# Waitress robot for family restaurants

**Who and why**
Restaurant groups are short of staff to carry dishes from kitchen to table. They want a serving robot in the form of a waitress holding a tray, which guests enjoy meeting. Their sites have no technician. We plan 200 robots a year.

**What it does**
- Follows magnetic floor tape, 30 mm wide and 1 mm thick, and stops at 125 kHz floor tags by the tables.
- Greets guests with a voice and a lit face, and leaves once the dish is taken.
- Takes calls from the kitchen by radio.

**Targets**
- Payload: 10 kg on the tray.
- Tray: a 230 mm plate and a 100 mm bowl side by side, 0.9 to 1.2 m above the floor.
- Speed: at least 0.7 m/s on open floor; it may slow down in aisles.
- One 8-hour shift per charge; recharged overnight.
- Height 1.4 to 1.8 m, width at most 0.7 m.
- Turns on the spot within a 1.2 m circle.
- At most 50 kg empty, so that two people can lift it over a step.

**Floor and surroundings**
- Indoor tiles and boards, mopped daily; soup gets spilt.
- Ramps up to 5 degrees and sills up to 5 mm, taken forwards.

**Safety**
- Emergency stop to IEC 60204-1, at rest within 0.5 m from full speed, also downhill.
- No tipping in any stop with a full tray.
- Stops for people and chairs in its way, and for feet.
- Stays put on a ramp when switched off, yet one person can push a dead robot away.

**Upkeep**
- Batteries and fuse are changed on site with hand tools, without taking the figure apart.

**Design reasoning**

## Ten kilos held out in front

A waitress holds her tray ahead of her, here 308 mm ahead of the body's axis. Ten kilos there make 98 N × 0.308 m = 30 N·m, which has to reach the floor through a slim waist. I estimate 44 kg for the empty robot, so 54 kg laden.

The two gel batteries weigh 12 kg. I put them low, 146 mm behind the axle, as a counterweight. The empty centre of mass then lies about 32 mm behind the axle (estimate). A full tray moves it to (10 × 308 − 44 × 32)/54 = 31 mm ahead.

## Six wheels on a floor that is not flat

Two driven wheels on the body's axis let it turn on the spot. The question is what else stands on the floor.

| Layout | At the limits | Result |
|---|---|---|
| Two drives, one castor | The centre of mass changes sides of the axle | Falls over, full or empty |
| Rigid drives, four castors | At the foot of a 5° ramp the tyres hang 0.0875 × 178 × 210/388 = 8.4 mm clear | Loses its drive |
| Sprung drives, four rigid castors | Wheels rise 8.4 mm and droop 9.6 mm | Chosen |

Each drive hangs on a trailing arm with its pivot 150 mm ahead of the tyre and 85 mm above the floor. A forward push therefore adds 85/150 = 0.57 of itself to the tyre's load, and braking takes as much off. A leading arm would do the reverse and let the tyre slip at a sill.

The spring, 3.3 N/mm and wound down by 40 mm, gives 133 N half way along the arm. With the drive's own weight that is 93 N at the tyre. Rubber buffers end the travel.

## What the wheels must pull and hold

The gear motor gives 0.16 N·m × 30 × 0.8 = 3.8 N·m rated and 7 N·m peak. At 100 rpm a 150 mm wheel runs at 0.79 m/s.

| Case, 54 kg | Needed per wheel | Available |
|---|---|---|
| Start on the level, 0.5 m/s² | (27 + 13 N) × 0.075/2 = 1.5 N·m | 3.8 |
| Same start on a 5° ramp | (27 + 13 + 46 N) × 0.075/2 = 3.2 N·m | 3.8 |
| 50 mm front castors against a 5 mm sill | (177 N × 0.75 + 13 N) × 0.075/2 = 5.5 N·m | 7 peak |
| Parked on the ramp | 46 N × 0.075/2 = 1.7 N·m | 3.0, spring brake |
| Drives on their stops, all weight on the tyres | 265 N on the shaft | 450 N |

The 13 N of rolling drag and the 177 N that the push leaves on the front castors are estimates. The sill asks the most torque, and a friction of about 0.5.

In braking, with the laden centre of mass 0.473 m up (estimate), the rear castors lift at (530 × 0.147 − 186 × 0.178)/(0.473 − 0.57 × 0.178) = 121 N. The drivers are limited to 87 N, and the spring brakes, helped by the gears' friction, give about 100 N if the supply breaks.

## A figure hung on a mast

The shells could carry the tray themselves. But a moulded skin of this size scatters and swells by several millimetres, and it would creep under a standing load. I use a mast instead: a 40 × 40 × 4 aluminium tube on a 12 mm foot, with a steel bar across it at the shoulders. The arms plug into the bar on square spigots.

A full tray puts 30 N·m/6.3 cm³ = 5 MPa into the tube. Crossing a sill may sway the body up to 106 N·m (estimate). The 4 mm weld at the foot then sees 106 N·m/6.0 cm³ = 18 MPa, before local peaks.

The arms are the one place where a shell carries the tray. With all 100 N on one hand, the shoulder twists with 31 N·m. Two 6 mm pins on a 46 mm circle take 680 N each, or 28 MPa on a 4 mm wall.

Neck and arms have no joints. Serving asks for no gesture, and every drive up there would raise the centre of mass.

## Big hollow shells, 200 a year

Injection tools for a skirt 849 mm high make no sense at this volume. Formed halves would leave a seam down the figure. Rotational moulding gives closed, seamless bodies from simple moulds, but allows about 0.6 % of scatter, and PA6 swells by another 0.7 %.

So skirt and torso are fixed at the waist only. The base band, 28 mm above the floor, may sink by 849 × 1.3 % = 11 mm. Three foam pads on adjustable guides centre the skirt below.

| Pieces | Material | Process | What it asks of the shape |
|---|---|---|---|
| Skirt, torso, arms, head | PA6, 4 mm | Rotational moulding, routing, drilling | Rounded edges, even wall, wide holes |
| Tray, hatch; visor | ABS; acrylic | Thermoforming | Draft, corners routed afterwards |
| Chassis plate; deck | Steel 4 mm; aluminium 6 mm | Laser | Flat, with tapped holes |
| Drive carriers, guides, battery angles and straps | Steel | Laser and bend | One thickness, open bends |
| Pivot blocks | Aluminium | Sawn bar, reamed | Plain block |
| Hubs, pillars; pivot sleeves | Free-cutting steel; stainless | Turning | Round or hexagonal stock |
| Mast; shoulder bar | Aluminium; steel | Sawn tube | Cross holes, and a window in the mast |
| Boards | FR4 | Etched, populated | Plugs on the long edges, but for the face board |

Gear motors, wheels, castors, batteries, sensors, screen and switches are bought.

## Seeing feet, and stopping

Four ultrasonic sensors look forward from 536 mm and two look back. Feet are below their beams, so a line scanner looks out under the band, 14 mm above the floor.

Contact edges behind the band have 6 mm of overtravel. From 0.1 m/s the robot needs 0.1²/(2 × 1.6) = 3 mm plus reaction, so they protect only at a creep. It therefore creeps at each start and when backing.

The stop button makes each motor driver ramp down by itself at 1 m/s². A timer then drops relay and brakes. A hung controller would leave the drives running, so a watchdog on the main board must open the button's line once the controller's pulse has been missing for 0.1 s; it isn't in the model yet. From full speed the robot would then roll 0.79 × 0.1 + 0.31 = 0.39 m. A held button on the back lifts the brakes of a stranded robot, as long as its batteries hold some charge.

## Power, leads and access

Two 12 V, 20 Ah batteries hold 480 Wh; a shift takes 8 h × 50 W = 400 Wh. The main board and both driver boards stand on one plate on the mast, facing a rear hatch, and the batteries slide out below them.

The motor leads pass down through the deck and bend below it to follow the arms. A loom climbs the mast to a 12-pole plug at the waist. The dish sensor's lead runs down the right arm.

Assembly goes upward:
1. Chassis with floor sensors, drives, pillars and castors.
2. Deck, then the wheels from below.
3. Mast, board plate and batteries.
4. Skirt and torso, lowered over the mast and screwed at the waist.
5. Shoulder bar, arms, head, face board and visor.
6. Tray and hatch.

A wheel is later unscrewed, drawn outward and dropped through the chassis.

## Check against the brief

| Target | Verdict |
|---|---|
| 10 kg payload | Mast met standing still: 5 MPa, where welded 6061 yields above 100. Arms not shown: even a spread load keeps 14 MPa on their pins' holes, and moist PA6 creeps; if they give, a metal plate must back them. To be tested: a one-sided load, with its 28 MPa at an arm's pins, the tray's sag under hot dishes, and arms and mast weld over sills |
| Plate and bowl; tray height | Met: flat floor about 369 × 254 mm, 1.04 m up |
| 0.7 m/s | Met: 0.79; 0.4 in a 0.9 m aisle |
| 8 hours, overnight charge | Charge met: 17 Ah at 3 A takes 6 h plus the slow last part, of 16 h. Shift not shown: it takes 83 % of new batteries' 20-hour label, and an 8-hour draw yields less; missed at the usual end of their life, 80 % or 384 Wh. The pair must give 400/0.8 = 500 Wh when new, at a shift's draw and not by a 20-hour label; to be tested as they age |
| Height, width | Met: 1.60 m, 0.598 m |
| 1.2 m turning circle | Met: 0.99 m, set by the tray's corners |
| 50 kg | Met on paper: 44 kg estimated, where I had planned for 40; to be weighed again with the wider base, its ballast and the larger batteries, which have 6 kg between them |
| 5° ramp | Met on torque: 3.2 of 3.8 N·m; grip on wet tiles to be tested |
| 5 mm sill | To be tested: 5.5 of 7 N·m, but a mopped floor may not give the friction of 0.5; then the castors must grow |
| Tape, tags, voice, face, radio, dish sensing | Provided for, but a bowl beside the 90 × 60 mm dish pad goes unseen, so the pad must grow; control software to be tested |
| Stop within 0.5 m | Met on dry floors: 0.79²/2 = 0.31 m; downhill (87 + 13 − 46)/54 still gives 1.0 m/s², where the tyres find a friction of 0.64. A wet ramp is to be tested: 0.5 m there asks (34 + 46 − 13)/(186 − 38) = 0.45, and tyres that slip need more load. Ramp, then relay make a category 1 stop to IEC 60204-1; whether a single fault can defeat it is to be worked out |
| No tipping in a stop | Met for a spread load in a controlled stop: 87 N of 121. To be tested: the spring brakes' 100 N plus drag come close to that limit, and with 10 kg heaped at the tray's front edge it falls to about 87 N: there the spring brakes lift the rear castors, and so do the drivers at their full 87 N plus drag, a miss that the wider base below must cure |
| People, chairs, feet | To be tested; at speed it relies on sensors alone. A hung controller stops the drives only once the watchdog is built in. A sensor that fails must stop them too, and so must a controller that errs but still pulses: both missed. How a deaf sensor or such an error is noticed is to be worked out |
| Holds on a ramp, can be pushed | Holding met on a dry ramp: 3.0 against 1.7 N·m. Pushing works only while the batteries can still lift the brakes, and its force, 13 N plus the gears' drag, is to be measured; missed with a blown fuse. The brakes need a mechanical release, with a lever on the back that springs home when let go |
| Spills and mopping | Sealed tray screws and closed nuts; to be tested |
| Upkeep on site | Met through the hatch: a 77 × 167 mm battery, lifted 65 mm, passes its 200 × 370 mm opening, with the fuse in reach. Room for the larger ones is to be worked out |

One weak spot I can't accept: a push of about 30 N on the empty tray already lifts castors, though the robot should stand until roughly 50 N, a measure of my own, as the brief sets none. A child leaning on the tray could bring it down, so the hem must grow towards the 0.7 m allowed and the castors move outward. How far, and with how much ballast low down, is to be worked out and tested by pushing; it costs weight and wheel travel.

Small castors make this a robot for smooth floors; whether they must grow stays open until the sill is tested. I accept that it backs only slowly and on the level, as the brief has ramps taken forwards.

Open points, not yet in the model that follows:
- These hold up its release: the wider base, the brakes' lever, the watchdog, the larger dish pad, the stop on a failed sensor or an erring controller.
- So do the larger batteries, since even new ones aren't shown to last a shift.

design.py (build123d, millimetres) builds the pieces and their assembly, and ends with product, the parts list, where each made piece names the folder of its shop programs. Its other words: bodies: what moves as one, the first standing still; joins: how the copies of a body hold; joints: a tree, each at 0 in the pose drawn; stops: copies that meet at the end of a range; rolls: how it runs on the floor; springs: their two ends; cables: drawn only; order: each copy with the way it comes from, and how far; show: about six seconds of the product at work; along: threaded on before the wire is fixed; carries: the load of its use; yearly: how many are made in a year; spec: the ratings, loads, sizes and flows of such a product; drives: what moves each axis; tools: tool points with their payload. Part 1 of 3:

FILE: design.py
"""Restaurant waitress robot: a tape-following food carrier on two driven wheels. Its front is -y, its left +x."""

import functools
import math

from build123d import *


# ================================================================ sizes of the shells
WALL = 4
EDGE, CORNER_FILL, SHOULDER_FILL = 6, 2.2, 1.8  # radii of moulded edges, and of the corners behind the joint faces

BAND_R, BAND_Z, STEP_Z = 289, 28, 80  # the base band, and where it meets the hem
HEM_R, HEM_Z, WAIST_R, WAIST_Z, BELT_Z = 299, 93, 96, 877, 917
MOUTH_R = 283  # the opening under the band
BELL = [(HEM_R, HEM_Z), (296, 150), (287, 225), (273, 318), (254, 420), (229, 532), (201, 622), (173, 702), (143, 777), (118, 833), (WAIST_R, WAIST_Z)]  # radius, height
PORT_Z, PORT_ANGLES, PORT_HOLE = 536, (-48, -16, 16, 48), 21
REAR_PORT_ANGLES = (164, 196)  # for backing away from the table
BEZEL_D, BEZEL_T, BEZEL_SPIGOT = 26, 3, 3.5
SPEAKER_Z, GRILLE_HOLE, GRILLE_RINGS = 778, 4, ((0, 1), (26, 6), (51, 12))  # radius, holes
HATCH_Z, HATCH_W, HATCH_H, HATCH_R, HATCH_T = 303, 230, 400, 20, 3  # it thins so from 3.5 sheet
DOOR_W, DOOR_H, DOOR_R = 200, 370, 50  # the opening behind the hatch: batteries below, boards above
HATCH_SCREW_X, HATCH_SCREW_RISE = 99, 176
HATCH_HOLE, HATCH_WASHER = 10, 20  # 2.5 of play round each screw, which moves 1.4 as the skirt swells
SOCKET_Z, SOCKET_ANGLE, SOCKET_HOLE = 230, 215, 18.5  # charge socket in the rear, beside the batteries' way out

# height, half width, then the front's and the back's y at 0, 0.5 and 0.87 of the half width
TORSO_ROWS = [
    (897, 91, -91, -79, -45, 91, 79, 45),  # inside the belt
    (917, 94, -93, -81, -47, 93, 81, 47),
    (955, 103, -93, -83, -50, 89, 80, 49),
    (1000, 115, -97, -89, -53, 89, 83, 53),
    (1050, 128, -106, -102, -58, 95, 92, 60),
    (1090, 137, -118, -118, -64, 99, 97, 66),
    (1125, 143, -123, -125, -66, 100, 98, 66),
    (1160, 149, -113, -112, -59, 99, 97, 62),
    (1185, 164, -100, -93, -48, 97, 93, 52),
    (1210, 176, -87, -76, -42, 93, 88, 45),
    (1233, 181, -75, -61, -36, 85, 77, 39),
    (1253, 172, -66, -48, -25, 73, 57, 28),
    (1266, 134, -60, -44, -22, 65, 50, 25),
    (1277, 94, -56, -45, -24, 58, 47, 26),
    (1289, 63, -51, -44, -25, 52, 45, 26),
    (1304, 46, -46, -40, -23, 46, 40, 23),
    (1320, 44, -44, -38, -22, 44, 38, 22),
]
SHOULDER_X, ARMPIT_Z, NECK_Z = 152, 1158, 1304  # joint faces of arms and collar
# Skirt and torso are fixed to the skeleton at the waist only, and are free to scatter by 0.6% and to swell by 0.7% from there
SHOULDER_GAP, NECK_GAP = 2, 4  # seams that take this up
TORSO_X = SHOULDER_X - SHOULDER_GAP
SCREEN_Y, SCREEN_Z, SCREEN_LEAN = 82, 1165, 4  # flat in the back
SCREEN_W, SCREEN_H, SCREEN_FRAME, SCREEN_LIP, SCREEN_DEPTH = 172, 104, 10, 4, 28  # 7 inch panel
WINDOW_PLAY, WINDOW_R = 0.5, 5
SCREEN_HOLE, SCREEN_WASHER, SCREEN_WASHER_T = 5, 9, 0.8  # 1 of play round each screw, which moves 0.7 as the torso swells
BUTTON_X, BUTTON_DROP, STOP_HOLE, POWER_HOLE = 38, 94, 22.5, 19.5  # 22 and 19 mm panel standards

# middle x, y, z; degrees by which the limb leans forward of straight down; half width; half depth
ARM_ROWS = [
    (118, 2, 1265, 0, 26, 14),
    (132, 2, 1258, 0, 40, 26),
    (148, 2, 1246, 0, 51, 35),
    (160, 1, 1228, 0, 54, 42),
    (168, 0, 1205, 2, 53, 45),
    (180, -5, 1180, 7, 42, 45),
    (187, -10, 1158, 12, 34, 44),
    (184, -23, 1120, 17, 35, 43),
    (174, -46, 1050, 18, 36, 41),
    (166, -65, 990, 19, 34, 36),
    (161, -77, 953, 19, 34, 35),
    (159, -85, 928, 24, 35, 34),
    (158, -96, 910, 48, 37, 35),
    (157, -112, 900, 70, 38, 36),
    (156, -130, 899, 90, 39, 37),
    (155, -144, 902, 106, 40, 39),
    (155, -152, 906, 117, 40, 39),  # edge of the cuff
    (154, -161, 912, 122, 35, 35),
    (152, -182, 927, 123, 36, 36),
    (148, -207, 945, 123, 36, 36),
    (143, -246, 970, 123, 32, 32),
    (138, -278, 991, 123, 27, 27),
    (136, -292, 1000, 120, 26, 26),  # wrist
    (135, -304, 1008, 113, 34, 28),
    (133, -322, 1015, 102, 38, 26),
    (130, -355, 1020, 94, 38, 23),
    (127, -388, 1022, 90, 36, 20),
    (125, -404, 1022, 90, 33, 19),
    (124, -414, 1022, 90, 27, 16),
    (124, -420, 1022, 90, 20, 12),  # tip of the mitten
]
CUFF_ROW, CUFF_R, CUFF_BEAD = 16, 34, 8  # a rolled bead ends the sleeve
TIP_R, PALM_Z, TRAY_SCREWS = 10, 1034, ((132, -330), (128, -380))
LEAD_Y, LEAD_Z, LEAD_HOLE = -345, 1018, 12  # the dish sensor's lead enters the right hand; its M8 plug passes the hole

NECK_R, CHIN_Z = 45, 1350
COLLAR_SPIGOT, COLLAR_STEP, COLLAR_BORE, COLLAR_PLAY = 76, 8, 68, 0.5
HEAD_Z, HEAD_R, HEAD_HALF, HEAD_FULLNESS = 1479, 124, 121, 2.2
EAR_Z, EAR_X, EAR_R, EAR_HOLE = 1488, 141, 46, 74
EAR_DISC_D, EAR_DISC_T, EAR_RINGS = 79, 2, ((0, 1), (14, 6), (27, 12))
VISOR_W, VISOR_H, VISOR_R, VISOR_T, VISOR_DIP = 168, 126, 38, 1.6, 14  # it looks down by the dip, degrees
VISOR_LEDGE, VISOR_SEAT, VISOR_GAP = 8, 1.2, 0.6

TRAY_W, TRAY_D, TRAY_H, TRAY_R, TRAY_T, TRAY_Y = 420, 305, 24, 36, 2.9, -308
TRAY_LIP, TRAY_DRAFT, TRAY_FILLET, TRAY_WALL = 11, 28, 5, 3.2  # floor and wall thin so from 3.5 sheet
PAD_W, PAD_D, PAD_T, PAD_Y, PAD_SOCKET_X = 90, 60, 4, -385, -25  # dish sensor under the tray
BOW_Y, BOW_Z, BOW_W, BOW_H, BOW_LEAN, BOW_BAND, BAND_DIP = -66, 1285, 114, 56, 18, 14, 10

# ================================================================ sizes of the base, all
PLATE, PANEL_T, STEEL_T, SHEET = 6, 3, 4, 2  # aluminium plate and sheet, steel plate and sheet
CLEAR = {3: 3.4, 4: 4.5, 5: 5.5, 6: 6.6, 8: 9}  # clearance holes, ISO 273
PITCH = {3: 0.5, 4: 0.7, 5: 0.8, 6: 1, 8: 1.25}
RIVET_NUT = {3: (5, 11), 5: (7, 12)}  # hole, length
RIVET_BULGE, RIVET_CAP = 1.6, 5  # behind the wall, where the thread starts; what a closed end adds
CLINCH = {4: (5.4, 7.9, 2), 6: (8.7, 11, 4)}  # hole, body, height
SUNK_D = 6.72  # head of ISO 10642 M3
STANDOFF_HOLE, STANDOFF_L, GROMMET_HOLE, LEAD_IN = 4.2, 12, 20, 0.5
RUBBER_T, RUBBER_SQUEEZE, WIDE_WASHER_T = 2, 0.3, 1.5

CASTOR_H, CASTOR_D, CASTOR_TRAIL, CASTOR_HOLES = 66, 50, 18, (44, 28)
FRONT_CASTOR, REAR_CASTOR = (125, -196), (130, 192)  # they swivel 7.5 inside the skirt's mouth
CHASSIS_R, CHASSIS_Z = 270, CASTOR_H + STEEL_T  # its upper face
CHEEK_R, CHEEK_L = 277, 210  # the rim is wider where it bridges the wheels
EDGE_R, EDGE_H, EDGE_LIP, EDGE_ARC = 281, 16, 4, 120  # contact edges on its rim, 4 inside the band, which a knock presses onto them
# Three foam pads centre the skirt on the chassis and bring it back after a knock; each is set in slots, from below, until the band's gap is even
GUIDE_ANGLES, GUIDE_R, GUIDE_W, GUIDE_H, GUIDE_T, GUIDE_FOOT = (180, -60, 60), 255, 40, 72, 3, 27
GUIDE_SCREW, GUIDE_PITCH, GUIDE_PAD_T, GUIDE_SQUEEZE = 17, 20, 45, 6  # the skirt's swelling takes 2 of the squeeze
GUIDE_OUT, GUIDE_IN = 7, 20  # travel in the slots; slid in, the free pads let the skirt's mouth and its light pass
STRIP_Z, STRIP_H, STRIP_T = 38, 8, 3  # the light inside the band
PILLAR_AT, PILLAR_L, PILLAR_AF, PILLAR_STUD, PILLAR_TAP = ((110, -120), (115, 48), (160, 120)), 100, 13, 14, 15
DECK_LOW = CHASSIS_Z + PILLAR_L
DECK_Z = DECK_LOW + PLATE
DECK_W, DECK_FRONT, DECK_REAR, DECK_R = 360, -140, 222, 40
DECK_NOSE_W, DECK_NOSE_Y = 264, -30  # it is narrower in front, between the springs

WHEEL_X, WHEEL_D, WHEEL_W, RIM_D, WHEEL_WEB = 205, 150, 30, 110, 5
WHEEL_PLAY, WHEEL_DRAW = 4, 32  # room in the chassis; outward, where the wheel needs 29.3 to pass the hub's screw
AXLE_Z = WHEEL_D / 2
MOTOR_X, MOTOR_L, MOTOR_FRAME, MOTOR_PCD, MOTOR_PILOT, MOTOR_PILOT_L = 182, 120, 60, 70, 40, 4  # 60 mm gearhead flange
OUTLET_X, OUTLET_Z, OUTLET_W = 110, 110, 20  # where the leads leave the motor
SHAFT_D, SHAFT_L, SHAFT_SHOULDER, SHAFT_TAP = 12, 32.5, 6, 12.5  # from the flange; h6 in the hub's H7
KEY_W, KEY_L, KEY_DEPTH, KEYWAY_W, KEYWAY_TO = 4, 20, 2.5, 4.05, 7.8  # key DIN 6885, keyway D10
HUB_X = MOTOR_X + SHAFT_SHOULDER
HUB_L, HUB_BARREL, HUB_D, HUB_T, HUB_SEAT, HUB_PILOT, HUB_PLAY, HUB_PCD = 27, 28, 58, 6, 23, 30, 0.06, 44

# Each drive trails from a pivot 150 ahead of its tyre and 85 above the floor, so 0.57 of its push is added to the tyre's load, and 0.57 of its braking is taken off.
# At a sill the tyres so bite and the castors lighten; in a hard stop the weight goes to the castors, and the tyres slide before the rear ones lift
PIVOT_Y, PIVOT_Z, PIVOT_BOLT, PIVOT_HOLE, PIVOT_END_PLAY = -150, 85, 8, 8.5, 0.5
BLOCK_SIZE, BLOCK_HOLES, BLOCK_TAP, BLOCK_PIN, BLOCK_PIN_PLAY = (50, 48, 30), (17, 16), 14, 6, 0.3
BUSH_BORE, BUSH_D, BUSH_L, BUSH_FLANGE, BUSH_T, SLEEVE_PLAY = 16, 18, 12, 24, 1, 0.08  # flanged plain bush, ISO 3547
SLEEVE_L = BLOCK_SIZE[0] + 2 * BUSH_T + PIVOT_END_PLAY
PIVOT_X = MOTOR_X - SLEEVE_L / 2  # the middle of carrier, spring and buffers
CARRIER_Z, CARRIER_BOSS, CARRIER_EAR, CARRIER_NOSE, CARRIER_WAIST, CARRIER_BEND, CARRIER_PLAY = 121, 36, 18, 12, (-65, 83), 5, 0.2
SPRING_Y, SPRING_L, STUD_L = -75, 50, 160  # the stud's nut winds the spring down from its free length, and sets the tyre's load
SPRING_D, SPRING_WIRE, SPRING_COILS, SPRING_FREE = 24, 2.5, 12, 90  # 3.3 N/mm and 133 N, half way along the carrier; with the drive's weight 93 N at the tyre, and 0.8 N/mm
CAP_D, CAP_T, CAP_SPIGOT, CAP_SPIGOT_L = 28, 3, 18.5, 5
BUFFER_D, BUFFER_L, BUFFER_STUD, DROOP_BUFFER_Y = 20, 40, 10, -50  # the wheel rises 8.4 and droops 9.6; crest and foot of a 5 degree ramp each take 8.4

BATTERY_W, BATTERY_L, BATTERY_H, BATTERY_Y, MAT_T = 77, 181, 167, 146, 2  # 12 V 20 Ah case
BATTERY_PLAY = 4  # all round the pair, taken up by foam: each case may be 2 oversize
BATTERY_TOP = CHASSIS_Z + MAT_T + BATTERY_H
POCKET_W, POCKET_L = 2 * (BATTERY_W + BATTERY_PLAY), BATTERY_L + 2 * BATTERY_PLAY
POLE_X, POLE_Y, POLE_H = 20, 76, 3
STRAP_W, STRAP_HALF, STRAP_END, STRAP_SCREW_X, STRAP_Y = 25, 84, 109, 100, (100, 185)
FOAM_SIZE, FOAM_SQUEEZE, SIDE_PAD_SIZE = (130, 20, 10), 3, (30, 6, 18)
ANGLE_W, ANGLE_FOOT, ANGLE_H, ANGLE_SCREW, ANGLE_PITCH, SIDE_ANGLE_Y = 32, 20, 25, 13, 18, (74, 218)
FLARE_L, FLARE_ANGLE = 12, 30  # the angles' lips lead the batteries in

FRONT_TRACK_Y, REAR_TRACK_Y, TRACK_Z, TRACK_SIZE, TRACK_SCREWS = -150, 205, 22, (150, 28, 18), 80  # 21 above a 1 mm tape
BRACKET_W, BRACKET_FOOT, BRACKET_SCREW, BRACKET_SLOT, BRACKET_LOW = 100, 22, 14, 8, 20
TAG_Y, TAG_SIZE = -75, (80, 45, 15)
SCANNER_Y, SCANNER_Z, SCANNER_SIZE = -200, 10, (96, 22, 28)  # its back and its underside; it finds feet through the gap under the band
SCANNER_BEAM_Z, SCANNER_WINDOW = 14, (40, 5)  # scatter and swelling bring the band down to 17 at most
EAR_LUG = 7  # from a module's case to its screws

COLUMN, COLUMN_WALL, COLUMN_TOP, FOOT_W, FOOT_T, FOOT_SCREWS = 40, 4, 1246, 100, 12, 76
COLUMN_Z = DECK_Z + FOOT_T
NECK_TUBE, NECK_WALL, NECK_TOP, NECK_HOLE, HEAD_SCREW_Z = 25, 3, 1456, 44, (1418, 1443)
BAR, BAR_WALL, BAR_R, BAR_L, BAR_Z, BAR_PLAY, BAR_STOP, WINDOW_LEAD_IN = 25, 2, 3, 276, 1210, 0.3, 36, 1
BAR_Y = COLUMN / 2 - COLUMN_WALL - BAR / 2  # it lies against the column's rear wall
SPIGOT, SPIGOT_R, SPIGOT_L, SPIGOT_SCREWS, SPIGOT_TIP, SPIGOT_PLAY = 20, 1.5, 151, (12, 70), 18, 0.2
SPIGOT_Y = BAR_Y + BAR / 2 - BAR_WALL - SPIGOT / 2
DISC_D, DISC_PCD, DISC_PIN, DISC_PIN_PLAY, DISC_NOTCH, SHOULDER_HOLE, ARM_LEAD_HOLE = 62, 46, 6, 0.2, 6, 72, 14  # the paint takes half of the play
WAIST_HOLE, WAIST_PLATE_D, WAIST_FLAT, WAIST_PCD, WAIST_PIN, WAIST_PIN_X, COLUMN_PLAY = 84, 156, 60, 110, 8, 62, 0.4
WAIST_PLATE_Z = WAIST_Z - WALL - PLATE
PLUG_W, PLUG_D, PLUG_H, PLUG_Y = 26, 10, 26, 31
ARM_SOCKET_X, ARM_SOCKET_SIZE = -64, (30, 12, 12)  # under the shoulder bar, behind the screen's window
TIE_Z, LOOM_D = (600, 760), 8
MOUNT_D, MOUNT_DEPTH, MOUNT_MOUTH, MOUNT_THROAT, SPEAKER_PCD, SPEAKER_PILOT = 126, 27, 112, 96, 116, 2.8  # 4 inch speaker

# The board plate stands on the column and faces the hatch; places on it are (to the robot's right, height)
PANEL_W, PANEL_LOW, PANEL_TOP, PANEL_SCREWS = 330, 290, 502, [(0, 335), (0, 492)]
# boards: sizes, screw holes and plugs about their middles
BOARD_T, PLUG_RISE, BOARD_RISE = 1.6, 8, STANDOFF_L - PANEL_T
MAIN_AT, MAIN_SIZE, MAIN_ROW = (0, 430), (200, 100), 42
MAIN_HOLES = [(-95, -45), (95, -45), (-95, 45), (95, 45), (0, -28), (0, 28)]
MAIN_PLUGS = {
    **{name: (x, -MAIN_ROW) for name, x in {
        "left brake": -85, "left driver": -68, "front track": -49, "tag": -35, "rear track": -21, "scanner": -7, "front edge": 5, "rear edge": 14, "right brake": 24, "right driver": 43, "relay": 64, "supply": 84,
    }.items()},
    **{name: (x, MAIN_ROW) for name, x in {
        "voice": -83, "radio": -69, "light": -57, "port 4": -45, "port 3": -31, "port 2": -17, "port 1": -3, "port 5": 11, "port 6": 25, "torso": 49, "charger": 71, "converter": 83,
    }.items()},
}
DRIVER_X, DRIVER_Z, DRIVER_SIZE = 60, 335, (100, 72)
DRIVER_HOLES = [(x, y) for x in (-45, 45) for y in (-31, 31)]
DRIVER_PLUGS = {"power": (-12, 29), "control": (28, 29), "motor": (-12, -29), "hall": (28, -29)}
FACE_Y, FACE_Z, FACE_SIZE, FACE_R, FACE_PLUG = -60.5, 1449, (130, 92), 14, (0, -4)
FACE_HOLES = [(x, z) for x in (-42, 42) for z in (-30, 0)]
EYE_X, EYE_Z, BROW_Z, LIP_Z, SMILE_Z, LED_STEP = 37, 35, 41, -22, -42, 6  # the LEDs of two peaked eyes under brows, and of a smile under a lip
HEAD_BRACKET_T, HEAD_BRACKET_W, HEAD_STEM_W, HEAD_SLOT, HEAD_FOOT, HEAD_FOOT_SCREWS = 3, 96, 40, 10, 21, ((-12, -26), (12, -26))

# bought electrics: place and size; the first four lie on the board plate, the others on the deck's wings
TERMINALS_AT, TERMINALS_SIZE, TERMINAL_PITCH = Pos(135, 345) * Rot(0, 0, 90), (72, 24, 16), 12
RELAY_AT, RELAY_SIZE = Pos(135, 440) * Rot(0, 0, -90), (30, 30, 26)
VOICE_AT, VOICE_SIZE = Pos(-135, 448) * Rot(0, 0, -90), (66, 50, 20)
RADIO_AT, RADIO_SIZE = Pos(-135, 345) * Rot(0, 0, -90), (56, 38, 18)
CONVERTER_AT, CONVERTER_SIZE = Pos(-139, 168) * Rot(0, 0, 90), (64, 54, 22)
FUSE_AT, BREAKER_AT, PANEL_HOLE = (125, 182), (125, 135), 12.5
FRONT_GROMMET, MOTOR_GROMMET, WING_GROMMET = (80, -120), (OUTLET_X, -70), (124, 85)

# ================================================================ places
SIDES = (1, -1)  # left, right
CORNERS = [(1, -1), (-1, -1), (1, 1), (-1, 1)]  # front left, front right, rear left, rear right
UPSIDE_DOWN = Rot(180, 0, 0)
FACE = Plane(Pos(0, 0, HEAD_Z) * Rot(90 + VISOR_DIP, 0, 0))  # z looks out of the visor
BACK = Plane(Pos(0, SCREEN_Y, SCREEN_Z) * Rot(0, 0, 180) * Rot(90 - SCREEN_LEAN, 0, 0))  # z looks out of the screen
PANEL = Plane((0, COLUMN / 2 + PANEL_T, 0), x_dir=(-1, 0, 0), z_dir=(0, 1, 0)).location  # z looks out of the board plate
DECK = Pos(0, 0, DECK_Z)


def circle_points(diameter, count, start=0):
    return [(diameter / 2 * math.cos(a), diameter / 2 * math.sin(a)) for a in (math.radians(start + 360 * k / count) for k in range(count))]


def grille_points(rings):
    return [point for radius, count in rings for point in circle_points(2 * radius, count, 90)]


def outward(side, x, y=0, z=AXLE_Z):
    """A place on that side whose z looks outward and whose x looks up."""
    return Plane((side * x, y, z), x_dir=(0, 0, 1), z_dir=(side, 0, 0)).location


@functools.cache
def bell_at(z):
    """The skirt's radius at that height, and the way its flank rises."""
    flank = Edge.make_spline([Vector(r, 0, h) for r, h in BELL])
    point = flank.intersect(Plane.XY.offset(z))[0].center()
    return point.X, flank.tangent_at(point)


def on_bell(z, angle=0):
    """A place on the skirt, so many degrees to the left of the front; its z looks out and its y up."""
    radius, rise = bell_at(z)
    return Rot(0, 0, angle) * Plane((0, -radius, z), x_dir=(1, 0, 0), z_dir=(0, -rise.Z, -rise.X)).location


def beside_on_bell(z, x, angle=0):
    return on_bell(z, angle + math.degrees(math.asin(x / bell_at(z)[0])))


def lugs(at, size):
    """The two screws of a module."""
    return [tuple((at * Pos(side * (size[0] / 2 + EAR_LUG), 0)).position)[:2] for side in SIDES]


def mirrored(x, y):
    return [(side * x, y) for side in SIDES]


def swing_to(y, z, face):
    """Degrees by which a drive carrier swings up until its level face at that height meets a point."""
    run, rise = y - PIVOT_Y, z - PIVOT_Z
    return round(math.degrees(math.atan2(rise, run) - math.asin((face - PIVOT_Z) / math.hypot(run, rise))), 2)


PORTS = [on_bell(PORT_Z, angle) for angle in PORT_ANGLES + REAR_PORT_ANGLES]
SPEAKER, HATCH, SOCKET = on_bell(SPEAKER_Z), on_bell(HATCH_Z, 180), on_bell(SOCKET_Z, SOCKET_ANGLE)
GRILLE = [beside_on_bell(SPEAKER_Z + v * bell_at(SPEAKER_Z)[1].Z, u) for u, v in grille_points(GRILLE_RINGS)]
HATCH_SCREWS = [beside_on_bell(HATCH_Z + j * HATCH_SCREW_RISE, i * HATCH_SCREW_X, 180) for i, j in CORNERS]
WAIST_SCREWS, WAIST_PINS = circle_points(WAIST_PCD, 3, 90), mirrored(WAIST_PIN_X, 0)
SCREEN_SCREWS = [(i * (SCREEN_W / 2 + 7), j * (SCREEN_H / 2 - 14)) for i, j in CORNERS]
STOP_BUTTON, POWER_BUTTON, RELEASE_BUTTON = (BACK.location * Pos(x, -BUTTON_DROP) for x in (BUTTON_X, 0, -BUTTON_X))
DISC_SCREWS, DISC_PINS, DISC_LEAD = circle_points(DISC_PCD, 4), circle_points(DISC_PCD, 2, 45), circle_points(DISC_PCD, 8)[3]

PILLARS = [point for at in PILLAR_AT for point in mirrored(*at)]
CASTORS = mirrored(*FRONT_CASTOR) + mirrored(*REAR_CASTOR)
CASTOR_PLATE_HOLES = [(i * CASTOR_HOLES[0] / 2, j * CASTOR_HOLES[1] / 2) for i, j in CORNERS]
CASTOR_SCREWS = [(x + u, y + v) for x, y in CASTORS for u, v in CASTOR_PLATE_HOLES]
MOTOR_HOLES, HUB_HOLES = (circle_points(pcd, 4, 45) for pcd in (MOTOR_PCD, HUB_PCD))
PIVOTS, SPRINGS, BUFFERS, DROOP_BUFFERS = (mirrored(PIVOT_X, y) for y in (PIVOT_Y, SPRING_Y, 0, DROOP_BUFFER_Y))
BLOCK_SCREWS, BLOCK_PINS = ([(side * BLOCK_HOLES[0], way * side * BLOCK_HOLES[1]) for side in SIDES] for way in SIDES)
PIVOT_SCREWS, PIVOT_PINS = ([(x + u, y + v) for x, y in PIVOTS for u, v in points] for points in (BLOCK_SCREWS, BLOCK_PINS))
RISE = swing_to(BUFFER_D / 2, DECK_LOW - BUFFER_L, CARRIER_Z)
DROOP = -swing_to(DROOP_BUFFER_Y + BUFFER_D / 2, CHASSIS_Z + BUFFER_L, CARRIER_Z - STEEL_T)
GUIDES = [Rot(0, 0, angle) * Pos(0, GUIDE_R, CHASSIS_Z) for angle in GUIDE_ANGLES]  # each guide's y looks at the skirt
GUIDE_HOLES = mirrored(GUIDE_PITCH / 2, -GUIDE_SCREW)
FOOT_HOLES = [(i * FOOT_SCREWS / 2, j * FOOT_SCREWS / 2) for i, j in CORNERS]
STRAP_SCREWS = [(side * STRAP_SCREW_X, y) for y in STRAP_Y for side in SIDES]
ANGLES = [  # each angle's y looks away from the batteries
    Pos(0, BATTERY_Y + POCKET_L / 2, CHASSIS_Z),
    Pos(0, BATTERY_Y - POCKET_L / 2, CHASSIS_Z) * Rot(0, 0, 180),
    *[Pos(side * POCKET_W / 2, y, CHASSIS_Z) * Rot(0, 0, -90 * side) for y in SIDE_ANGLE_Y for side in SIDES],
]
ANGLE_SCREWS = [tuple((place * Pos(side * ANGLE_PITCH / 2, ANGLE_SCREW)).position)[:2] for place in ANGLES for side in SIDES]
TRACK_BRACKETS = [Pos(0, FRONT_TRACK_Y + TRACK_SIZE[1] / 2, CASTOR_H), Pos(0, REAR_TRACK_Y - TRACK_SIZE[1] / 2, CASTOR_H) * Rot(0, 0, 180), Pos(0, SCANNER_Y, CASTOR_H)]  # front, rear, and the scanner's
BRACKET_SCREWS = [tuple((place * Pos(side * TRACK_SCREWS / 2, BRACKET_SCREW)).position)[:2] for place in TRACK_BRACKETS for side in SIDES]
TRACK_DROP = TRACK_Z + TRACK_SIZE[2] / 2 - CASTOR_H  # from the chassis to the sensor's screws
TRACK_TAPS = [Pos(side * TRACK_SCREWS / 2, 0, 0) * Rot(-90, 0, 0) for side in SIDES]
TAG_SCREWS, CONVERTER_SCREWS = lugs(Pos(0, TAG_Y), TAG_SIZE), lugs(CONVERTER_AT, CONVERTER_SIZE)
MODULE_SCREWS = lugs(TERMINALS_AT, TERMINALS_SIZE) + lugs(RELAY_AT, RELAY_SIZE) + lugs(VOICE_AT, VOICE_SIZE) + lugs(RADIO_AT, RADIO_SIZE)
POLES = [(battery * BATTERY_W / 2 + side * POLE_X, BATTERY_Y + POLE_Y) for battery in SIDES for side in SIDES]
BOARD_POSTS = [(-side * DRIVER_X + x, DRIVER_Z + y) for side in SIDES for x, y in DRIVER_HOLES] + [(MAIN_AT[0] + x, MAIN_AT[1] + y) for x, y in MAIN_HOLES]
CHASSIS_GROMMETS = [FRONT_GROMMET, mirrored(*WING_GROMMET)[1]]
DECK_GROMMETS = [FRONT_GROMMET, *mirrored(*MOTOR_GROMMET), *mirrored(*WING_GROMMET)]
FACE_BOARD = Pos(0, FACE_Y, FACE_Z) * Rot(90, 0, 0)
FACE_POST_L = -FACE_Y - NECK_TUBE / 2 - HEAD_BRACKET_T


# ================================================================ sculpted bodies; with wall, each gives the room inside
def eased(rows, ring, spacing):
    """Rings at even steps, on curves that pass through the rows and never overshoot them: a loft through uneven sections bulges."""
    given = [ring(*row) for row in rows]
    steps = [sum((p - q).length for p, q in zip(a, b)) / len(a) for a, b in zip(given, given[1:])]
    rates = [[(v - u) / h for u, v in zip(a, b)] for a, b, h in zip(rows, rows[1:], steps)]
    slopes = [rates[0], *([2 * p * q / (p + q) if p * q > 0 else 0 for p, q in zip(a, b)] for a, b in zip(rates, rates[1:])), rates[-1]]
    rings, count = [], round(sum(steps) / spacing)
    for i in range(count + 1):
        run, k = i * sum(steps) / count, 0
        while k < len(steps) - 1 and run > steps[k]:
            run, k = run - steps[k], k + 1
        t, h = run / steps[k], steps[k]
        rings.append(ring(*((1 + 2 * t) * (1 - t) ** 2 * a + t * (1 - t) ** 2 * h * p + t * t * (3 - 2 * t) * b + t * t * (t - 1) * h * q for a, b, p, q in zip(rows[k], rows[k + 1], slopes[k], slopes[k + 1]))))
    return rings


def closed_spline(points):
    return Edge.make_spline(points, periodic=True, parameters=list(range(len(points) + 1)))


def torso_ring(z, half, *depths):
    """Points round a level section of the torso, from the middle of the back."""
    front, back = depths[:3], depths[3:]
    stations = [half * math.sin(math.radians(a)) for a in (0, 30, 60)]
    left = [*zip(stations, back), (half, (front[2] + back[2]) / 2), *zip(stations[::-1], front[::-1])]
    curve = closed_spline([Vector(x, y, z) for x, y in left + [(-x, y) for x, y in left[-2:0:-1]]]).geom_adaptor()
    return [Vector(curve.Value(k / 3)) for k in range(36)]


def arm_ring(x, y, z, lean, half_width, half_depth):
    """Points round an oval section of the left arm, from its inner side."""
    place = Plane((x, y, z), x_dir=(-1, 0, 0), z_dir=(0, math.sin(math.radians(lean)), math.cos(math.radians(lean))))
    return [place.from_local_coords((half_width * math.cos(k * math.tau / 24), half_depth * math.sin(k * math.tau / 24))) for k in range(24)]


def skin(rings, wall=0):
    """The smooth solid through rings of points; with wall, the room that lies so far inside it."""
    moved = []
    for k, ring in enumerate(rings):
        middle = sum(ring, Vector()) / len(ring)
        near = [(rings[j], way) for j, way in ((k - 1, -1), (k + 1, 1)) if 0 <= j < len(rings)]
        normals = [(ring[(i + 1) % len(ring)] - ring[i - 1]).cross(sum(((r[i] - p).normalized() * way for r, way in near), Vector())).normalized() for i, p in enumerate(ring)]
        outward = math.copysign(1, sum(n.dot(p - middle) for n, p in zip(normals, ring)))
        points = [p - n * wall * outward for p, n in zip(ring, normals)]
        if len(near) == 1:  # the two ends stay flat
            end = Plane(sum(points, Vector()) / len(points), z_dir=(ring[0] - middle).cross(ring[len(ring) // 4] - middle))
            points = [p.project_to_plane(end) for p in points]
        moved.append([*points, points[0]])
    flank = Face.make_surface_from_array_of_points(moved, tol=0.1, min_deg=3, max_deg=3)
    return Solid(Shell([flank, *(Face(Wire([edge])) for edge in flank.edges() if (edge @ 0 - edge @ 1).length < 1e-4)])).fix()


def block(x0, x1, y0, y1, z0, z1):
    return Solid.make_box(x1 - x0, y1 - y0, z1 - z0, Plane((x0, y0, z0)))


def turned(section, wall, axis, cut):
    """The solid that a section sweeps round an axis, after it has shrunk by wall and been cut there."""
    with BuildSketch() as half:
        add(section)
        if wall:
            offset(amount=-wall)
        split(bisect_by=cut)
    return Solid.revolve(half.face(), 360, axis)


UPRIGHT = Plane.YZ.location  # stands a body that was turned about y on end


@functools.cache
def skirt_body(wall=0):
    with BuildSketch() as section:
        with BuildLine():
            Spline(*BELL)
            Polyline((HEM_R, HEM_Z), (BAND_R, STEP_Z), (BAND_R, BAND_Z), (-BAND_R, BAND_Z), (-BAND_R, WAIST_Z), (WAIST_R, WAIST_Z))
        make_face()
        fillet(section.vertices().filter_by(lambda v: v.X > 0 and round(v.Y) in (BAND_Z, HEM_Z)), 2 * WALL)
    return UPRIGHT * turned(section.sketch, wall, Axis.Y, Plane.YZ)


@functools.cache
def torso_body(wall=0):
    """The bust, on a belt that stands a little proud of it."""
    with BuildSketch() as section:
        Polygon((-WAIST_R, WAIST_Z), (WAIST_R, WAIST_Z), (WAIST_R, BELT_Z), (WAIST_R - 16, BELT_Z + 10), (-WAIST_R, BELT_Z + 10), align=None)
    belt = UPRIGHT * turned(section.sketch, wall, Axis.Y, Plane.YZ)
    with BuildPart() as body:
        add(skin(eased(TORSO_ROWS, torso_ring, 10), wall))
        add(belt)
        for face in (Plane.XY.offset(NECK_Z), Plane.YZ.offset(TORSO_X), Plane.ZY.offset(TORSO_X), BACK):
            split(bisect_by=face.offset(-wall), keep=Keep.BOTTOM)
        if wall > 0:
            fillet([edge for face in body.faces().filter_by(Plane.XY) + body.faces().filter_by(Plane.YZ) for edge in face.edges()], CORNER_FILL)
    return body.solid()


@functools.cache
def arm_body(wall=0):
    x, y, z, lean, *_ = ARM_ROWS[CUFF_ROW]
    cuff = Pos(x, y, z) * Rot(-lean, 0, 0)
    with BuildPart() as body:
        add(skin(eased(ARM_ROWS, arm_ring, 6), wall))
        add(block(0, SHOULDER_X + wall, -100, 100, ARMPIT_Z, NECK_Z), mode=Mode.SUBTRACT)  # shoulder face
        add(block(0, 300, -500, -200, PALM_Z - wall, ARMPIT_Z), mode=Mode.SUBTRACT)  # palm
        split(bisect_by=Plane.XZ.offset(-ARM_ROWS[-1][1] - 1 - wall), keep=Keep.BOTTOM)  # tip
        fillet(body.faces().filter_by(Plane.XZ).sort_by(Axis.Y)[0].edges(), TIP_R - wall)
        if wall > 0:
            fillet(body.faces().filter_by(Plane.YZ)[0].edges(), SHOULDER_FILL)
        with BuildSketch(Plane(cuff * Pos(CUFF_R, 0) * Rot(90, 0, 180))):
            Circle(CUFF_BEAD - wall)
        revolve(axis=Axis(cuff))
    return body.solid()


@functools.cache
def ball(depth=0):
    """The ball of the head, or what lies so deep under its skin."""
    wide, high = HEAD_R - depth, HEAD_HALF - depth
    angles = [math.radians(a) for a in range(-90, 91, 15)]
    reach = [(abs(math.cos(a)) ** HEAD_FULLNESS + abs(math.sin(a)) ** HEAD_FULLNESS) ** (-1 / HEAD_FULLNESS) for a in angles]
    with BuildSketch() as section:
        with BuildLine():
            Spline(*[(round(wide * r * math.cos(a), 6), HEAD_Z + high * r * math.sin(a)) for a, r in zip(angles, reach)], tangents=((1, 0), (-1, 0)))
            Line((0, HEAD_Z + high), (0, HEAD_Z - high))
        make_face()
    return UPRIGHT * Solid.revolve(section.face(), 360, Axis.Y)


def drum(radius, end, length, foot, edge, wall):
    """A drum along y that ends flat at end, and flares into the ball of the head from length before it."""
    with BuildSketch() as section:
        with BuildLine():
            side = Line((radius, end), (radius + 1, end - length))
            flare = JernArc(side @ 1, side % 1, foot, 50)
            root = PolarLine(flare @ 1, 18, direction=flare % 1)
            Polyline(root @ 1, root @ 1 + Vector(0, -20), (-radius, (root @ 1).Y - 20), (-radius, end), (radius, end))
        make_face()
        if edge:
            fillet(section.vertices().group_by(Axis.Y)[-1].sort_by(Axis.X)[-1], edge)
    return turned(section.sketch, wall, Axis.Y, Plane.YZ)


def prism(plane, width, height, radius, start, end):
    """A rounded rectangle on a plane, drawn from start to end along its z."""
    with BuildSketch(plane.offset(start)) as outline:
        RectangleRounded(width, height, radius)
    return Solid.extrude(outline.sketch.face(), plane.z_dir * (end - start))


def visor_prism(grow):
    return prism(FACE, VISOR_W + 2 * grow, VISOR_H + 2 * grow, VISOR_R + grow, 0, 2 * HEAD_R)


@functools.cache
def head_body(wall=0):
    recess = visor_prism(VISOR_GAP + wall).cut(ball(VISOR_SEAT + wall)).solid()
    if wall:
        recess = recess.fillet(wall + 0.15, recess.faces().sort_by_distance(FACE.origin + FACE.z_dir * HEAD_R)[0].outer_wire().edges())
    ear, stub = drum(EAR_R, EAR_X, 17, 12, EDGE, wall), drum(NECK_R, HEAD_Z - CHIN_Z, 7, 10, 0, wall)
    if wall:
        stub = stub.fillet(CORNER_FILL, stub.faces().sort_by(Axis.Y)[-1].edges())
    with BuildPart() as body:
        add(ball(wall))
        add(recess, mode=Mode.SUBTRACT)
        add([Pos(0, 0, EAR_Z) * Rot(0, 0, -90 * side) * Rot(0, 90, 0) * ear for side in SIDES])
        add(Pos(0, 0, HEAD_Z) * Rot(0, 0, 70) * Rot(-90, 0, 0) * stub)
    return body.solid()


def tray_plug(grow, margin):
    """The room in the tray and the air over its lip, grown by so much."""
    inset = TRAY_LIP - grow / math.cos(math.radians(TRAY_DRAFT)) + grow * math.tan(math.radians(TRAY_DRAFT))
    with BuildPart() as plug:
        with BuildSketch(Plane.XY.offset(TRAY_H - grow)):
            RectangleRounded(TRAY_W - 2 * inset, TRAY_D - 2 * inset, TRAY_R - inset)
        extrude(amount=TRAY_T - TRAY_H, taper=TRAY_DRAFT)
        fillet(plug.edges().group_by(Axis.Z)[0], TRAY_FILLET + grow)
        add(block(-TRAY_W / 2 - margin, TRAY_W / 2 + margin, -TRAY_D / 2 - margin, TRAY_D / 2 + margin, TRAY_H - grow, TRAY_H + margin))
        fillet(plug.faces().filter_by(Plane.XY).sort_by(Axis.Z)[1].inner_wires()[0].edges(), TRAY_FILLET - grow)
    return plug.solid()


# ================================================================ features that many pieces share
def bore(places, diameter, depth, above=1):
    """Holes into the piece that is being built, down the z of each place."""
    with Locations(*[place * Pos(0, 0, (above - depth) / 2) for place in places]):
        Cylinder(diameter / 2, depth + above, mode=Mode.SUBTRACT)


def level(points, z, turn=Rot(0, 0, 0)):
    return [Pos(x, y, z) * turn for x, y in points]


def holes(points, diameter):
    """Holes in the sketch that is being drawn."""
    with Locations(*points):
        Circle(diameter / 2, mode=Mode.SUBTRACT)


def revolved(*profile):
    """Adds the solid that a profile of (radius, z) sweeps round z to the piece that is being built."""
    add(Solid.revolve(Face(Wire.make_polygon([(r, 0, z) for r, z in profile])), 360, Axis.Z))


def rod(diameter, z0, z1, mode=Mode.ADD):
    with Locations((0, 0, (z0 + z1) / 2)):
        Cylinder(diameter / 2, abs(z1 - z0), mode=mode)


def hexagon(across_flats, z0, z1, mode=Mode.ADD):
    corners = circle_points(across_flats / math.cos(math.radians(30)), 6)
    add(Solid.extrude(Face(Wire.make_polygon([(x, y, z0) for x, y in corners])), (0, 0, z1 - z0)), mode=mode)


def bent(thickness, *middle, radius=None):
    """Adds the section of a strip along that middle line to the sketch that is being drawn; it is bent at that inner radius, or at one thickness."""
    with BuildLine() as line:
        FilletPolyline(*middle, radius=(radius or thickness) + thickness / 2)
    trace(line.edges(), line_width=thickness)


# ================================================================ shells, drawn where they stand
WAIST_HOLES = [([(0, 0)], WAIST_HOLE), (WAIST_SCREWS, CLEAR[8]), (WAIST_PINS, WAIST_PIN + 0.5)]  # alike in skirt and torso; the pins place and clock both
SKIRT_HOLES = [  # places, diameter
    (PORTS, PORT_HOLE),
    (GRILLE, GRILLE_HOLE),
    ([SOCKET], SOCKET_HOLE),
    (HATCH_SCREWS, RIVET_NUT[5][0]),
    *((level(points, WAIST_Z), diameter) for points, diameter in WAIST_HOLES),
]


def make_skirt():
    """Bell and base band in one; it hangs from the waist, is centred below by foam pads, and is the bumper."""
    door = prism(Plane(HATCH), DOOR_W, DOOR_H, DOOR_R, -60, 10)
    outside, room = skirt_body(), skirt_body(WALL)
    with BuildPart() as skirt:
        add(outside)
        add(room, mode=Mode.SUBTRACT)
        rod(2 * MOUTH_R, 0, BAND_Z + WALL + 1, Mode.SUBTRACT)
        add(door, mode=Mode.SUBTRACT)
        for places, diameter in SKIRT_HOLES:
            bore(places, diameter, WALL + 2)
    return skirt.part


TORSO_HOLES = [
    *((level(points, WAIST_Z, UPSIDE_DOWN), diameter) for points, diameter in WAIST_HOLES),
    (level([(0, 0)], NECK_Z), COLLAR_SPIGOT + COLLAR_PLAY),
    ([outward(side, TORSO_X, SPIGOT_Y, BAR_Z) for side in SIDES], SHOULDER_HOLE),
    ([BACK.location * Pos(x, y) for x, y in SCREEN_SCREWS], RIVET_NUT[3][0]),
    ([STOP_BUTTON], STOP_HOLE),
    ([POWER_BUTTON, RELEASE_BUTTON], POWER_HOLE),
]


def make_torso():
    window = prism(BACK, SCREEN_W + 2 * WINDOW_PLAY, SCREEN_H + 2 * WINDOW_PLAY, WINDOW_R, -WALL - 1, 1)
    outside, room = torso_body(), torso_body(WALL)
    with BuildPart() as torso:
        add(outside)
        add(room, mode=Mode.SUBTRACT)
        add(window, mode=Mode.SUBTRACT)
        for places, diameter in TORSO_HOLES:
            bore(places, diameter, WALL + 1)
    return torso.part


def shoulder(side):
    """The arm's joint face; z looks into the torso."""
    return outward(side, SHOULDER_X, SPIGOT_Y, BAR_Z) * UPSIDE_DOWN


@functools.cache
def hand_lead():
    """Where the dish sensor's lead enters the right hand."""
    x = min(point.X for point, _ in arm_body().find_intersection_points(Axis((0, LEAD_Y, LEAD_Z), (1, 0, 0))))
    return outward(1, -round(x), LEAD_Y, LEAD_Z)


def arm_holes(side):
    """The pins' holes are drilled in the jig that holds the palm level."""
    at_shoulder, pins = ([shoulder(side) * Pos(x, y) for x, y in points] for points in (DISC_SCREWS, DISC_PINS))
    in_palm = level([(side * x, y) for x, y in TRAY_SCREWS], PALM_Z)
    lead = [([shoulder(side) * Pos(*DISC_LEAD)], ARM_LEAD_HOLE), ([hand_lead()], LEAD_HOLE)]
    return [(at_shoulder, RIVET_NUT[5][0]), (pins, DISC_PIN + DISC_PIN_PLAY), (in_palm, RIVET_NUT[3][0]), *(lead if side < 0 else [])]


def arm_shell(side):
    outside, room, drilled = arm_body(), arm_body(WALL), arm_holes(side)
    with BuildPart() as arm:
        add(outside)
        add(room, mode=Mode.SUBTRACT)
        if side < 0:
            mirror(about=Plane.YZ, mode=Mode.REPLACE)
        for places, diameter in drilled:
            bore(places, diameter, 2 * WALL, above=2)
    return arm.part


def make_left_arm():
    return arm_shell(1)


def make_right_arm():
    return arm_shell(-1)


HEAD_HOLES = [
    ([outward(side, EAR_X, 0, EAR_Z) for side in SIDES], EAR_HOLE),
    (level([(0, 0)], CHIN_Z, UPSIDE_DOWN), NECK_HOLE),
    (level(HEAD_FOOT_SCREWS, CHIN_Z, UPSIDE_DOWN), CLEAR[4]),
]


def make_head():
    """Ball, ear pods and the recess for the visor in one."""
    outside, room, window = head_body(), head_body(WALL), visor_prism(-VISOR_LEDGE)
    with BuildPart() as head:
        add(outside)
        add(room, mode=Mode.SUBTRACT)
        add(window, mode=Mode.SUBTRACT)
        for places, diameter in HEAD_HOLES:
            bore(places, diameter, WALL + 1)
    return head.part


def make_visor():
    outside, inside, outline = (FACE.location.inverse() * solid for solid in (ball(VISOR_SEAT - VISOR_T), ball(VISOR_SEAT), visor_prism(0)))
    with BuildPart() as visor:
        add(outside)
        add(outline, mode=Mode.INTERSECT)
        add(inside, mode=Mode.SUBTRACT)
    return visor.part


def make_ear_disc():
    """Bonded in from behind, so that it lies sunk in the rim of its pod."""
    with BuildPart() as disc:
        with BuildSketch():
            Circle(EAR_DISC_D / 2)
            holes(grille_points(EAR_RINGS), GRILLE_HOLE)
        extrude(amount=EAR_DISC_T)
    return disc.part


COLLAR_PROFILE = [
    (COLLAR_BORE / 2, -COLLAR_STEP), (COLLAR_SPIGOT / 2 - 2, -COLLAR_STEP), (COLLAR_SPIGOT / 2, 2 - COLLAR_STEP), (COLLAR_SPIGOT / 2, NECK_GAP), (NECK_R, NECK_GAP),
    (NECK_R, CHIN_Z - NECK_Z), (NECK_R - WALL, CHIN_Z - NECK_Z), (NECK_R - WALL, NECK_GAP + WALL), (COLLAR_BORE / 2, NECK_GAP + WALL),
]


def make_collar():
    """Bonded to the head; its spigot slides in the torso, and the bow tie's band covers the gap."""
    with BuildPart() as collar:
        revolved(*COLLAR_PROFILE)
    return collar.part


def make_hatch():
    sections = []
    for z in range(HATCH_Z - HATCH_H // 2 - 5, HATCH_Z + HATCH_H // 2 + 20, 20):
        radius, rise = bell_at(z)
        with BuildSketch(Plane.XY.offset(z)) as section:
            with BuildLine():
                inner, outer = (CenterArc((0, 0), r, 55, 70) for r in (radius, radius + HATCH_T / rise.Z))
                Line(inner @ 0, outer @ 0)
                Line(inner @ 1, outer @ 1)
            make_face()
        sections.append(section.sketch.face().outer_wire())
    band = HATCH.inverse() * Solid.make_loft(sections)
    outline = prism(Plane.XY, HATCH_W, HATCH_H, HATCH_R, -60, 10)
    with BuildPart() as hatch:
        add(band)
        add(outline, mode=Mode.INTERSECT)
        bore([HATCH.inverse() * place for place in HATCH_SCREWS], HATCH_HOLE, 1, above=HATCH_T + 1)
    return hatch.part


TRAY_HOLES = [(side * x, y - TRAY_Y) for side in SIDES for x, y in TRAY_SCREWS]


def make_tray():
    outside, room, outline = tray_plug(TRAY_WALL, 10), tray_plug(0, 20), prism(Plane.XY, TRAY_W, TRAY_D, TRAY_R, 0, TRAY_H + 1)
    with BuildPart() as tray:
        add(outside)
        add(room, mode=Mode.SUBTRACT)
        add(outline, mode=Mode.INTERSECT)
        with Locations(*level(TRAY_HOLES, TRAY_T)):  # sunk, so that dishes stand flat
            CounterSinkHole(CLEAR[3] / 2, SUNK_D / 2, TRAY_T + 1, counter_sink_angle=90)
    return tray.part


BEZEL_PROFILE = [(9, -BEZEL_SPIGOT), (PORT_HOLE / 2 - 0.1, -BEZEL_SPIGOT), (PORT_HOLE / 2 - 0.1, 0), (BEZEL_D / 2, 0), (BEZEL_D / 2, 1.5), (BEZEL_D / 2 - 1.5, BEZEL_T), (9, BEZEL_T)]


def make_sensor_bezel():
    """Tapped M18 x 1 for the sensor's barrel."""
    with BuildPart() as bezel:
        revolved(*BEZEL_PROFILE)
    return bezel.part


def make_speaker_mount():
    """A flat seat for the speaker on z = 0, whose saddle is bonded into the skirt with elastic adhesive."""
    room = (SPEAKER * Pos(0, 0, -MOUNT_DEPTH)).inverse() * skirt_body(WALL)
    with BuildPart() as mount:
        revolved((MOUNT_THROAT / 2, 0), (MOUNT_D / 2, 0), (MOUNT_D / 2, MOUNT_DEPTH), (MOUNT_MOUTH / 2, MOUNT_DEPTH), (MOUNT_MOUTH / 2, 12), (MOUNT_THROAT / 2, 3))
        add(room, mode=Mode.INTERSECT)
        bore(level(circle_points(SPEAKER_PCD, 4, 45), 0, UPSIDE_DOWN), SPEAKER_PILOT, 10)
    return mount.part


# ================================================================ chassis and deck, all
CHASSIS_TAPS, DECK_TAPS = ANGLE_SCREWS + BRACKET_SCREWS + TAG_SCREWS, CONVERTER_SCREWS + STRAP_SCREWS  # M4

def make_chassis_plate():
    inner, wheel_from, wheel_to = MOTOR_X - MOTOR_L - WHEEL_PLAY, MOTOR_X - WHEEL_PLAY, WHEEL_X + WHEEL_W / 2 + WHEEL_DRAW
    with BuildPart() as chassis:
        with BuildSketch() as plate:
            Circle(CHEEK_R)
            Rectangle(2 * MOUTH_R, CHEEK_L, mode=Mode.INTERSECT)
            Circle(CHASSIS_R)
            fillet(plate.vertices().filter_by(lambda v: abs(abs(v.Y) - CHEEK_L / 2) < 0.1), 2)
            with Locations(*mirrored((inner + WHEEL_X) / 2, 0)):  # room for the gear motors
                RectangleRounded(WHEEL_X - inner, MOTOR_FRAME + 2 * WHEEL_PLAY, 6, mode=Mode.SUBTRACT)
            with Locations(*mirrored((wheel_from + wheel_to) / 2, 0)):  # and for the wheels, on their hubs and drawn off them
                RectangleRounded(wheel_to - wheel_from, WHEEL_D + 2 * WHEEL_PLAY, 10, mode=Mode.SUBTRACT)
            for y, width, depth in ((FRONT_TRACK_Y - 5, 130, 36), (REAR_TRACK_Y + 5, 130, 36), (TAG_Y, 74, 64), (0, 74, 52), (110, 110, 80)):  # no steel over the sensors; lightening
                with Locations((0, y)):
                    RectangleRounded(width, depth, 12, mode=Mode.SUBTRACT)
            holes(CASTOR_SCREWS, CLEAR[5])
            holes(PILLARS + PIVOT_SCREWS, CLEAR[6])
            holes(PIVOT_PINS, BLOCK_PIN + BLOCK_PIN_PLAY)
            holes(SPRINGS, PIVOT_HOLE)
            holes(DROOP_BUFFERS, 6)
            with Locations(*[place * Pos(x, y + (GUIDE_OUT - GUIDE_IN) / 2, -CHASSIS_Z) for place in GUIDES for x, y in GUIDE_HOLES]):
                SlotCenterToCenter(GUIDE_OUT + GUIDE_IN, CLEAR[5], rotation=90, mode=Mode.SUBTRACT)
            holes(CHASSIS_GROMMETS, GROMMET_HOLE)
            holes(CHASSIS_TAPS, 4)
        extrude(amount=STEEL_T)
    return chassis.part


def make_deck():
    """It carries the column and the upper buffers, and is notched for batteries and springs."""
    with BuildPart() as deck:
        with BuildSketch() as plate:
            with Locations((0, (DECK_FRONT + DECK_REAR) / 2)):
                Rectangle(DECK_W, DECK_REAR - DECK_FRONT)
            fillet(plate.vertices().group_by(Axis.Y)[-1], DECK_R)
            with Locations((0, BATTERY_Y)):
                Rectangle(POCKET_W, POCKET_L, mode=Mode.SUBTRACT)
            with Locations(*mirrored(DECK_W / 2, DECK_FRONT)):
                Rectangle(DECK_W - DECK_NOSE_W, 2 * (DECK_NOSE_Y - DECK_FRONT), mode=Mode.SUBTRACT)
            fillet(plate.vertices().filter_by(lambda v: abs(v.X) < POCKET_W / 2 + 1 or v.Y < 0), 6)
            with Locations((0, -98)):  # lightening
                RectangleRounded(100, 44, 12, mode=Mode.SUBTRACT)
            holes(PILLARS, CLEAR[6])
            holes(FOOT_HOLES, CLINCH[6][0])
            holes(DECK_GROMMETS, GROMMET_HOLE)
            holes([FUSE_AT, BREAKER_AT], PANEL_HOLE)
            holes(BUFFERS, 6)
            holes(DECK_TAPS, 4)
        extrude(amount=PLATE)
    return deck.part


def make_board_plate():
    """Boards, relay, terminals and modules all face the hatch, and leave the batteries free."""
    with BuildPart() as panel:
        with BuildSketch():
            with Locations((0, (PANEL_LOW + PANEL_TOP) / 2)):
                RectangleRounded(PANEL_W, PANEL_TOP - PANEL_LOW, 10)
            holes(PANEL_SCREWS, CLEAR[5])
            holes(BOARD_POSTS, STANDOFF_HOLE)
            holes(MODULE_SCREWS, CLINCH[4][0])
        extrude(amount=PANEL_T)
    return panel.part


STUD_RELIEF, STUD_NECK = 2, 4.6


def make_pillar():
    """Hexagon bar with an M6 stud below and a tapped hole above."""
    with BuildPart() as pillar:
        hexagon(PILLAR_AF, 0, PILLAR_L)
        revolved((0, 0), (STUD_NECK / 2, 0), (STUD_NECK / 2, -STUD_RELIEF), (3, -STUD_RELIEF), (3, 0.7 - PILLAR_STUD), (2.3, -PILLAR_STUD), (0, -PILLAR_STUD))
        rod(6, PILLAR_L - PILLAR_TAP, PILLAR_L, Mode.SUBTRACT)
        rod(6 - PITCH[6], PILLAR_L - PILLAR_TAP - 3, PILLAR_L, Mode.SUBTRACT)
    return pillar.part


def make_battery_mat():
    with BuildPart() as mat:
        with BuildSketch():
            RectangleRounded(2 * BATTERY_W - 4, BATTERY_L - 4, 8)
        extrude(amount=MAT_T)
    return mat.part


STRAP_RISE = BATTERY_TOP + FOAM_SIZE[2] - FOAM_SQUEEZE - DECK_Z


def make_battery_strap():
    """It spans the deck's notch, and presses a foam pad onto both batteries."""
    high, half = STRAP_RISE + SHEET / 2, SHEET / 2
    with BuildPart() as strap:
        with BuildSketch(Plane.XZ):
            bent(SHEET, (-STRAP_END, half), (-STRAP_HALF, half), (-STRAP_HALF, high), (STRAP_HALF, high), (STRAP_HALF, half), (STRAP_END, half))
        extrude(amount=STRAP_W / 2, both=True)
        bore(level([(side * STRAP_SCREW_X, 0) for side in SIDES], SHEET), CLEAR[4], SHEET)
    return strap.part


def make_battery_angle():
    lip = (SHEET / 2 + FLARE_L * math.sin(math.radians(FLARE_ANGLE)), ANGLE_H + FLARE_L * math.cos(math.radians(FLARE_ANGLE)))
    with BuildPart() as angle:
        with BuildSketch(Plane.YZ):
            bent(SHEET, lip, (SHEET / 2, ANGLE_H), (SHEET / 2, SHEET / 2), (ANGLE_FOOT, SHEET / 2))
        extrude(amount=ANGLE_W / 2, both=True)
        bore(level([(side * ANGLE_PITCH / 2, ANGLE_SCREW) for side in SIDES], SHEET), CLEAR[4], SHEET)
    return angle.part


def make_track_bracket():
    """It hangs under the chassis; the slots set the sensor's height over the floor."""
    with BuildPart() as bracket:
        with BuildSketch(Plane.YZ):
            bent(SHEET, (SHEET / 2, BRACKET_LOW - CASTOR_H), (SHEET / 2, -SHEET / 2), (BRACKET_FOOT, -SHEET / 2))
        extrude(amount=BRACKET_W / 2, both=True)
        bore(level([(side * TRACK_SCREWS / 2, BRACKET_SCREW) for side in SIDES], 0), CLEAR[4], SHEET)
        with BuildSketch(Plane.XZ):
            with Locations(*[(side * TRACK_SCREWS / 2, TRACK_DROP + BRACKET_SLOT / 4) for side in SIDES]):
                SlotCenterToCenter(BRACKET_SLOT, CLEAR[4], rotation=90)
        extrude(amount=-SHEET, mode=Mode.SUBTRACT)
    return bracket.part


def make_skirt_guide():
    """It stands on the chassis, and is screwed from below through slots."""
    with BuildPart() as guide:
        with BuildSketch(Plane.YZ):
            bent(GUIDE_T, (-GUIDE_T / 2, GUIDE_H), (-GUIDE_T / 2, GUIDE_T / 2), (-GUIDE_FOOT, GUIDE_T / 2))
        extrude(amount=GUIDE_W / 2, both=True)
        bore(level(GUIDE_HOLES, GUIDE_T), 5, GUIDE_T)
    return guide.part


# ================================================================ drive units, all
CARRIER_NECK = CARRIER_Z - STEEL_T - CARRIER_BEND  # where the bends begin


def drive_carrier(side):
    """A trailing arm: its outer leg holds the gear motor, and with the ear opposite it forks over the pivot block. Drawn where it stands."""
    ear_x, nose, back, chin, low = MOTOR_X - SLEEVE_L - STEEL_T, PIVOT_Y - CARRIER_EAR, PIVOT_Y + CARRIER_EAR, PIVOT_Z - CARRIER_NOSE, AXLE_Z - CARRIER_BOSS
    inner, outer, top = ear_x + STEEL_T / 2, MOTOR_X + STEEL_T / 2, CARRIER_Z - STEEL_T / 2
    with BuildPart() as carrier:
        with BuildSketch(Plane.XZ.offset(-CARRIER_BOSS)):
            bent(STEEL_T, (outer, CARRIER_NECK - 1), (outer, top), (inner, top), (inner, CARRIER_NECK - 1), radius=CARRIER_BEND)
        extrude(amount=CARRIER_BOSS - nose, dir=(0, -1, 0))
        add(block(0, ear_x + STEEL_T + CARRIER_BEND + 4, back, CARRIER_BOSS, 0, CARRIER_Z), mode=Mode.SUBTRACT)
        fillet(carrier.edges().filter_by(Axis.Z).filter_by_position(Axis.Y, back - 1, back + 1).sort_by(Axis.X)[-1], 3)
        with BuildSketch(Plane.YZ.offset(MOTOR_X)) as leg:
            Polygon((nose, CARRIER_NECK), (nose, chin), (back, chin), CARRIER_WAIST, (-CARRIER_BOSS, low), (CARRIER_BOSS, low), (CARRIER_BOSS, CARRIER_NECK), align=None)
            fillet(leg.vertices().filter_by(lambda v: v.Y < CARRIER_NECK - 1), 12)
            holes([(0, AXLE_Z)], MOTOR_PILOT + CARRIER_PLAY)
            holes([(y, AXLE_Z + z) for y, z in MOTOR_HOLES], CLEAR[5])
            holes([(PIVOT_Y, PIVOT_Z)], PIVOT_HOLE)
        extrude(amount=STEEL_T)
        with BuildSketch(Plane.YZ.offset(ear_x)) as ear:
            Polygon((nose, CARRIER_NECK), (nose, chin), (back, chin), (back, CARRIER_NECK), align=None)
            fillet(ear.vertices().group_by(Axis.Y)[0], 12)
            holes([(PIVOT_Y, PIVOT_Z)], PIVOT_HOLE)
        extrude(amount=STEEL_T)
        bore(level(SPRINGS[:1], CARRIER_Z), BUSH_D, STEEL_T)  # for the bush that seats the spring
        if side < 0:
            mirror(about=Plane.YZ, mode=Mode.REPLACE)
    return carrier.part


def make_left_drive_carrier():
    return drive_carrier(1)


def make_right_drive_carrier():
    return drive_carrier(-1)
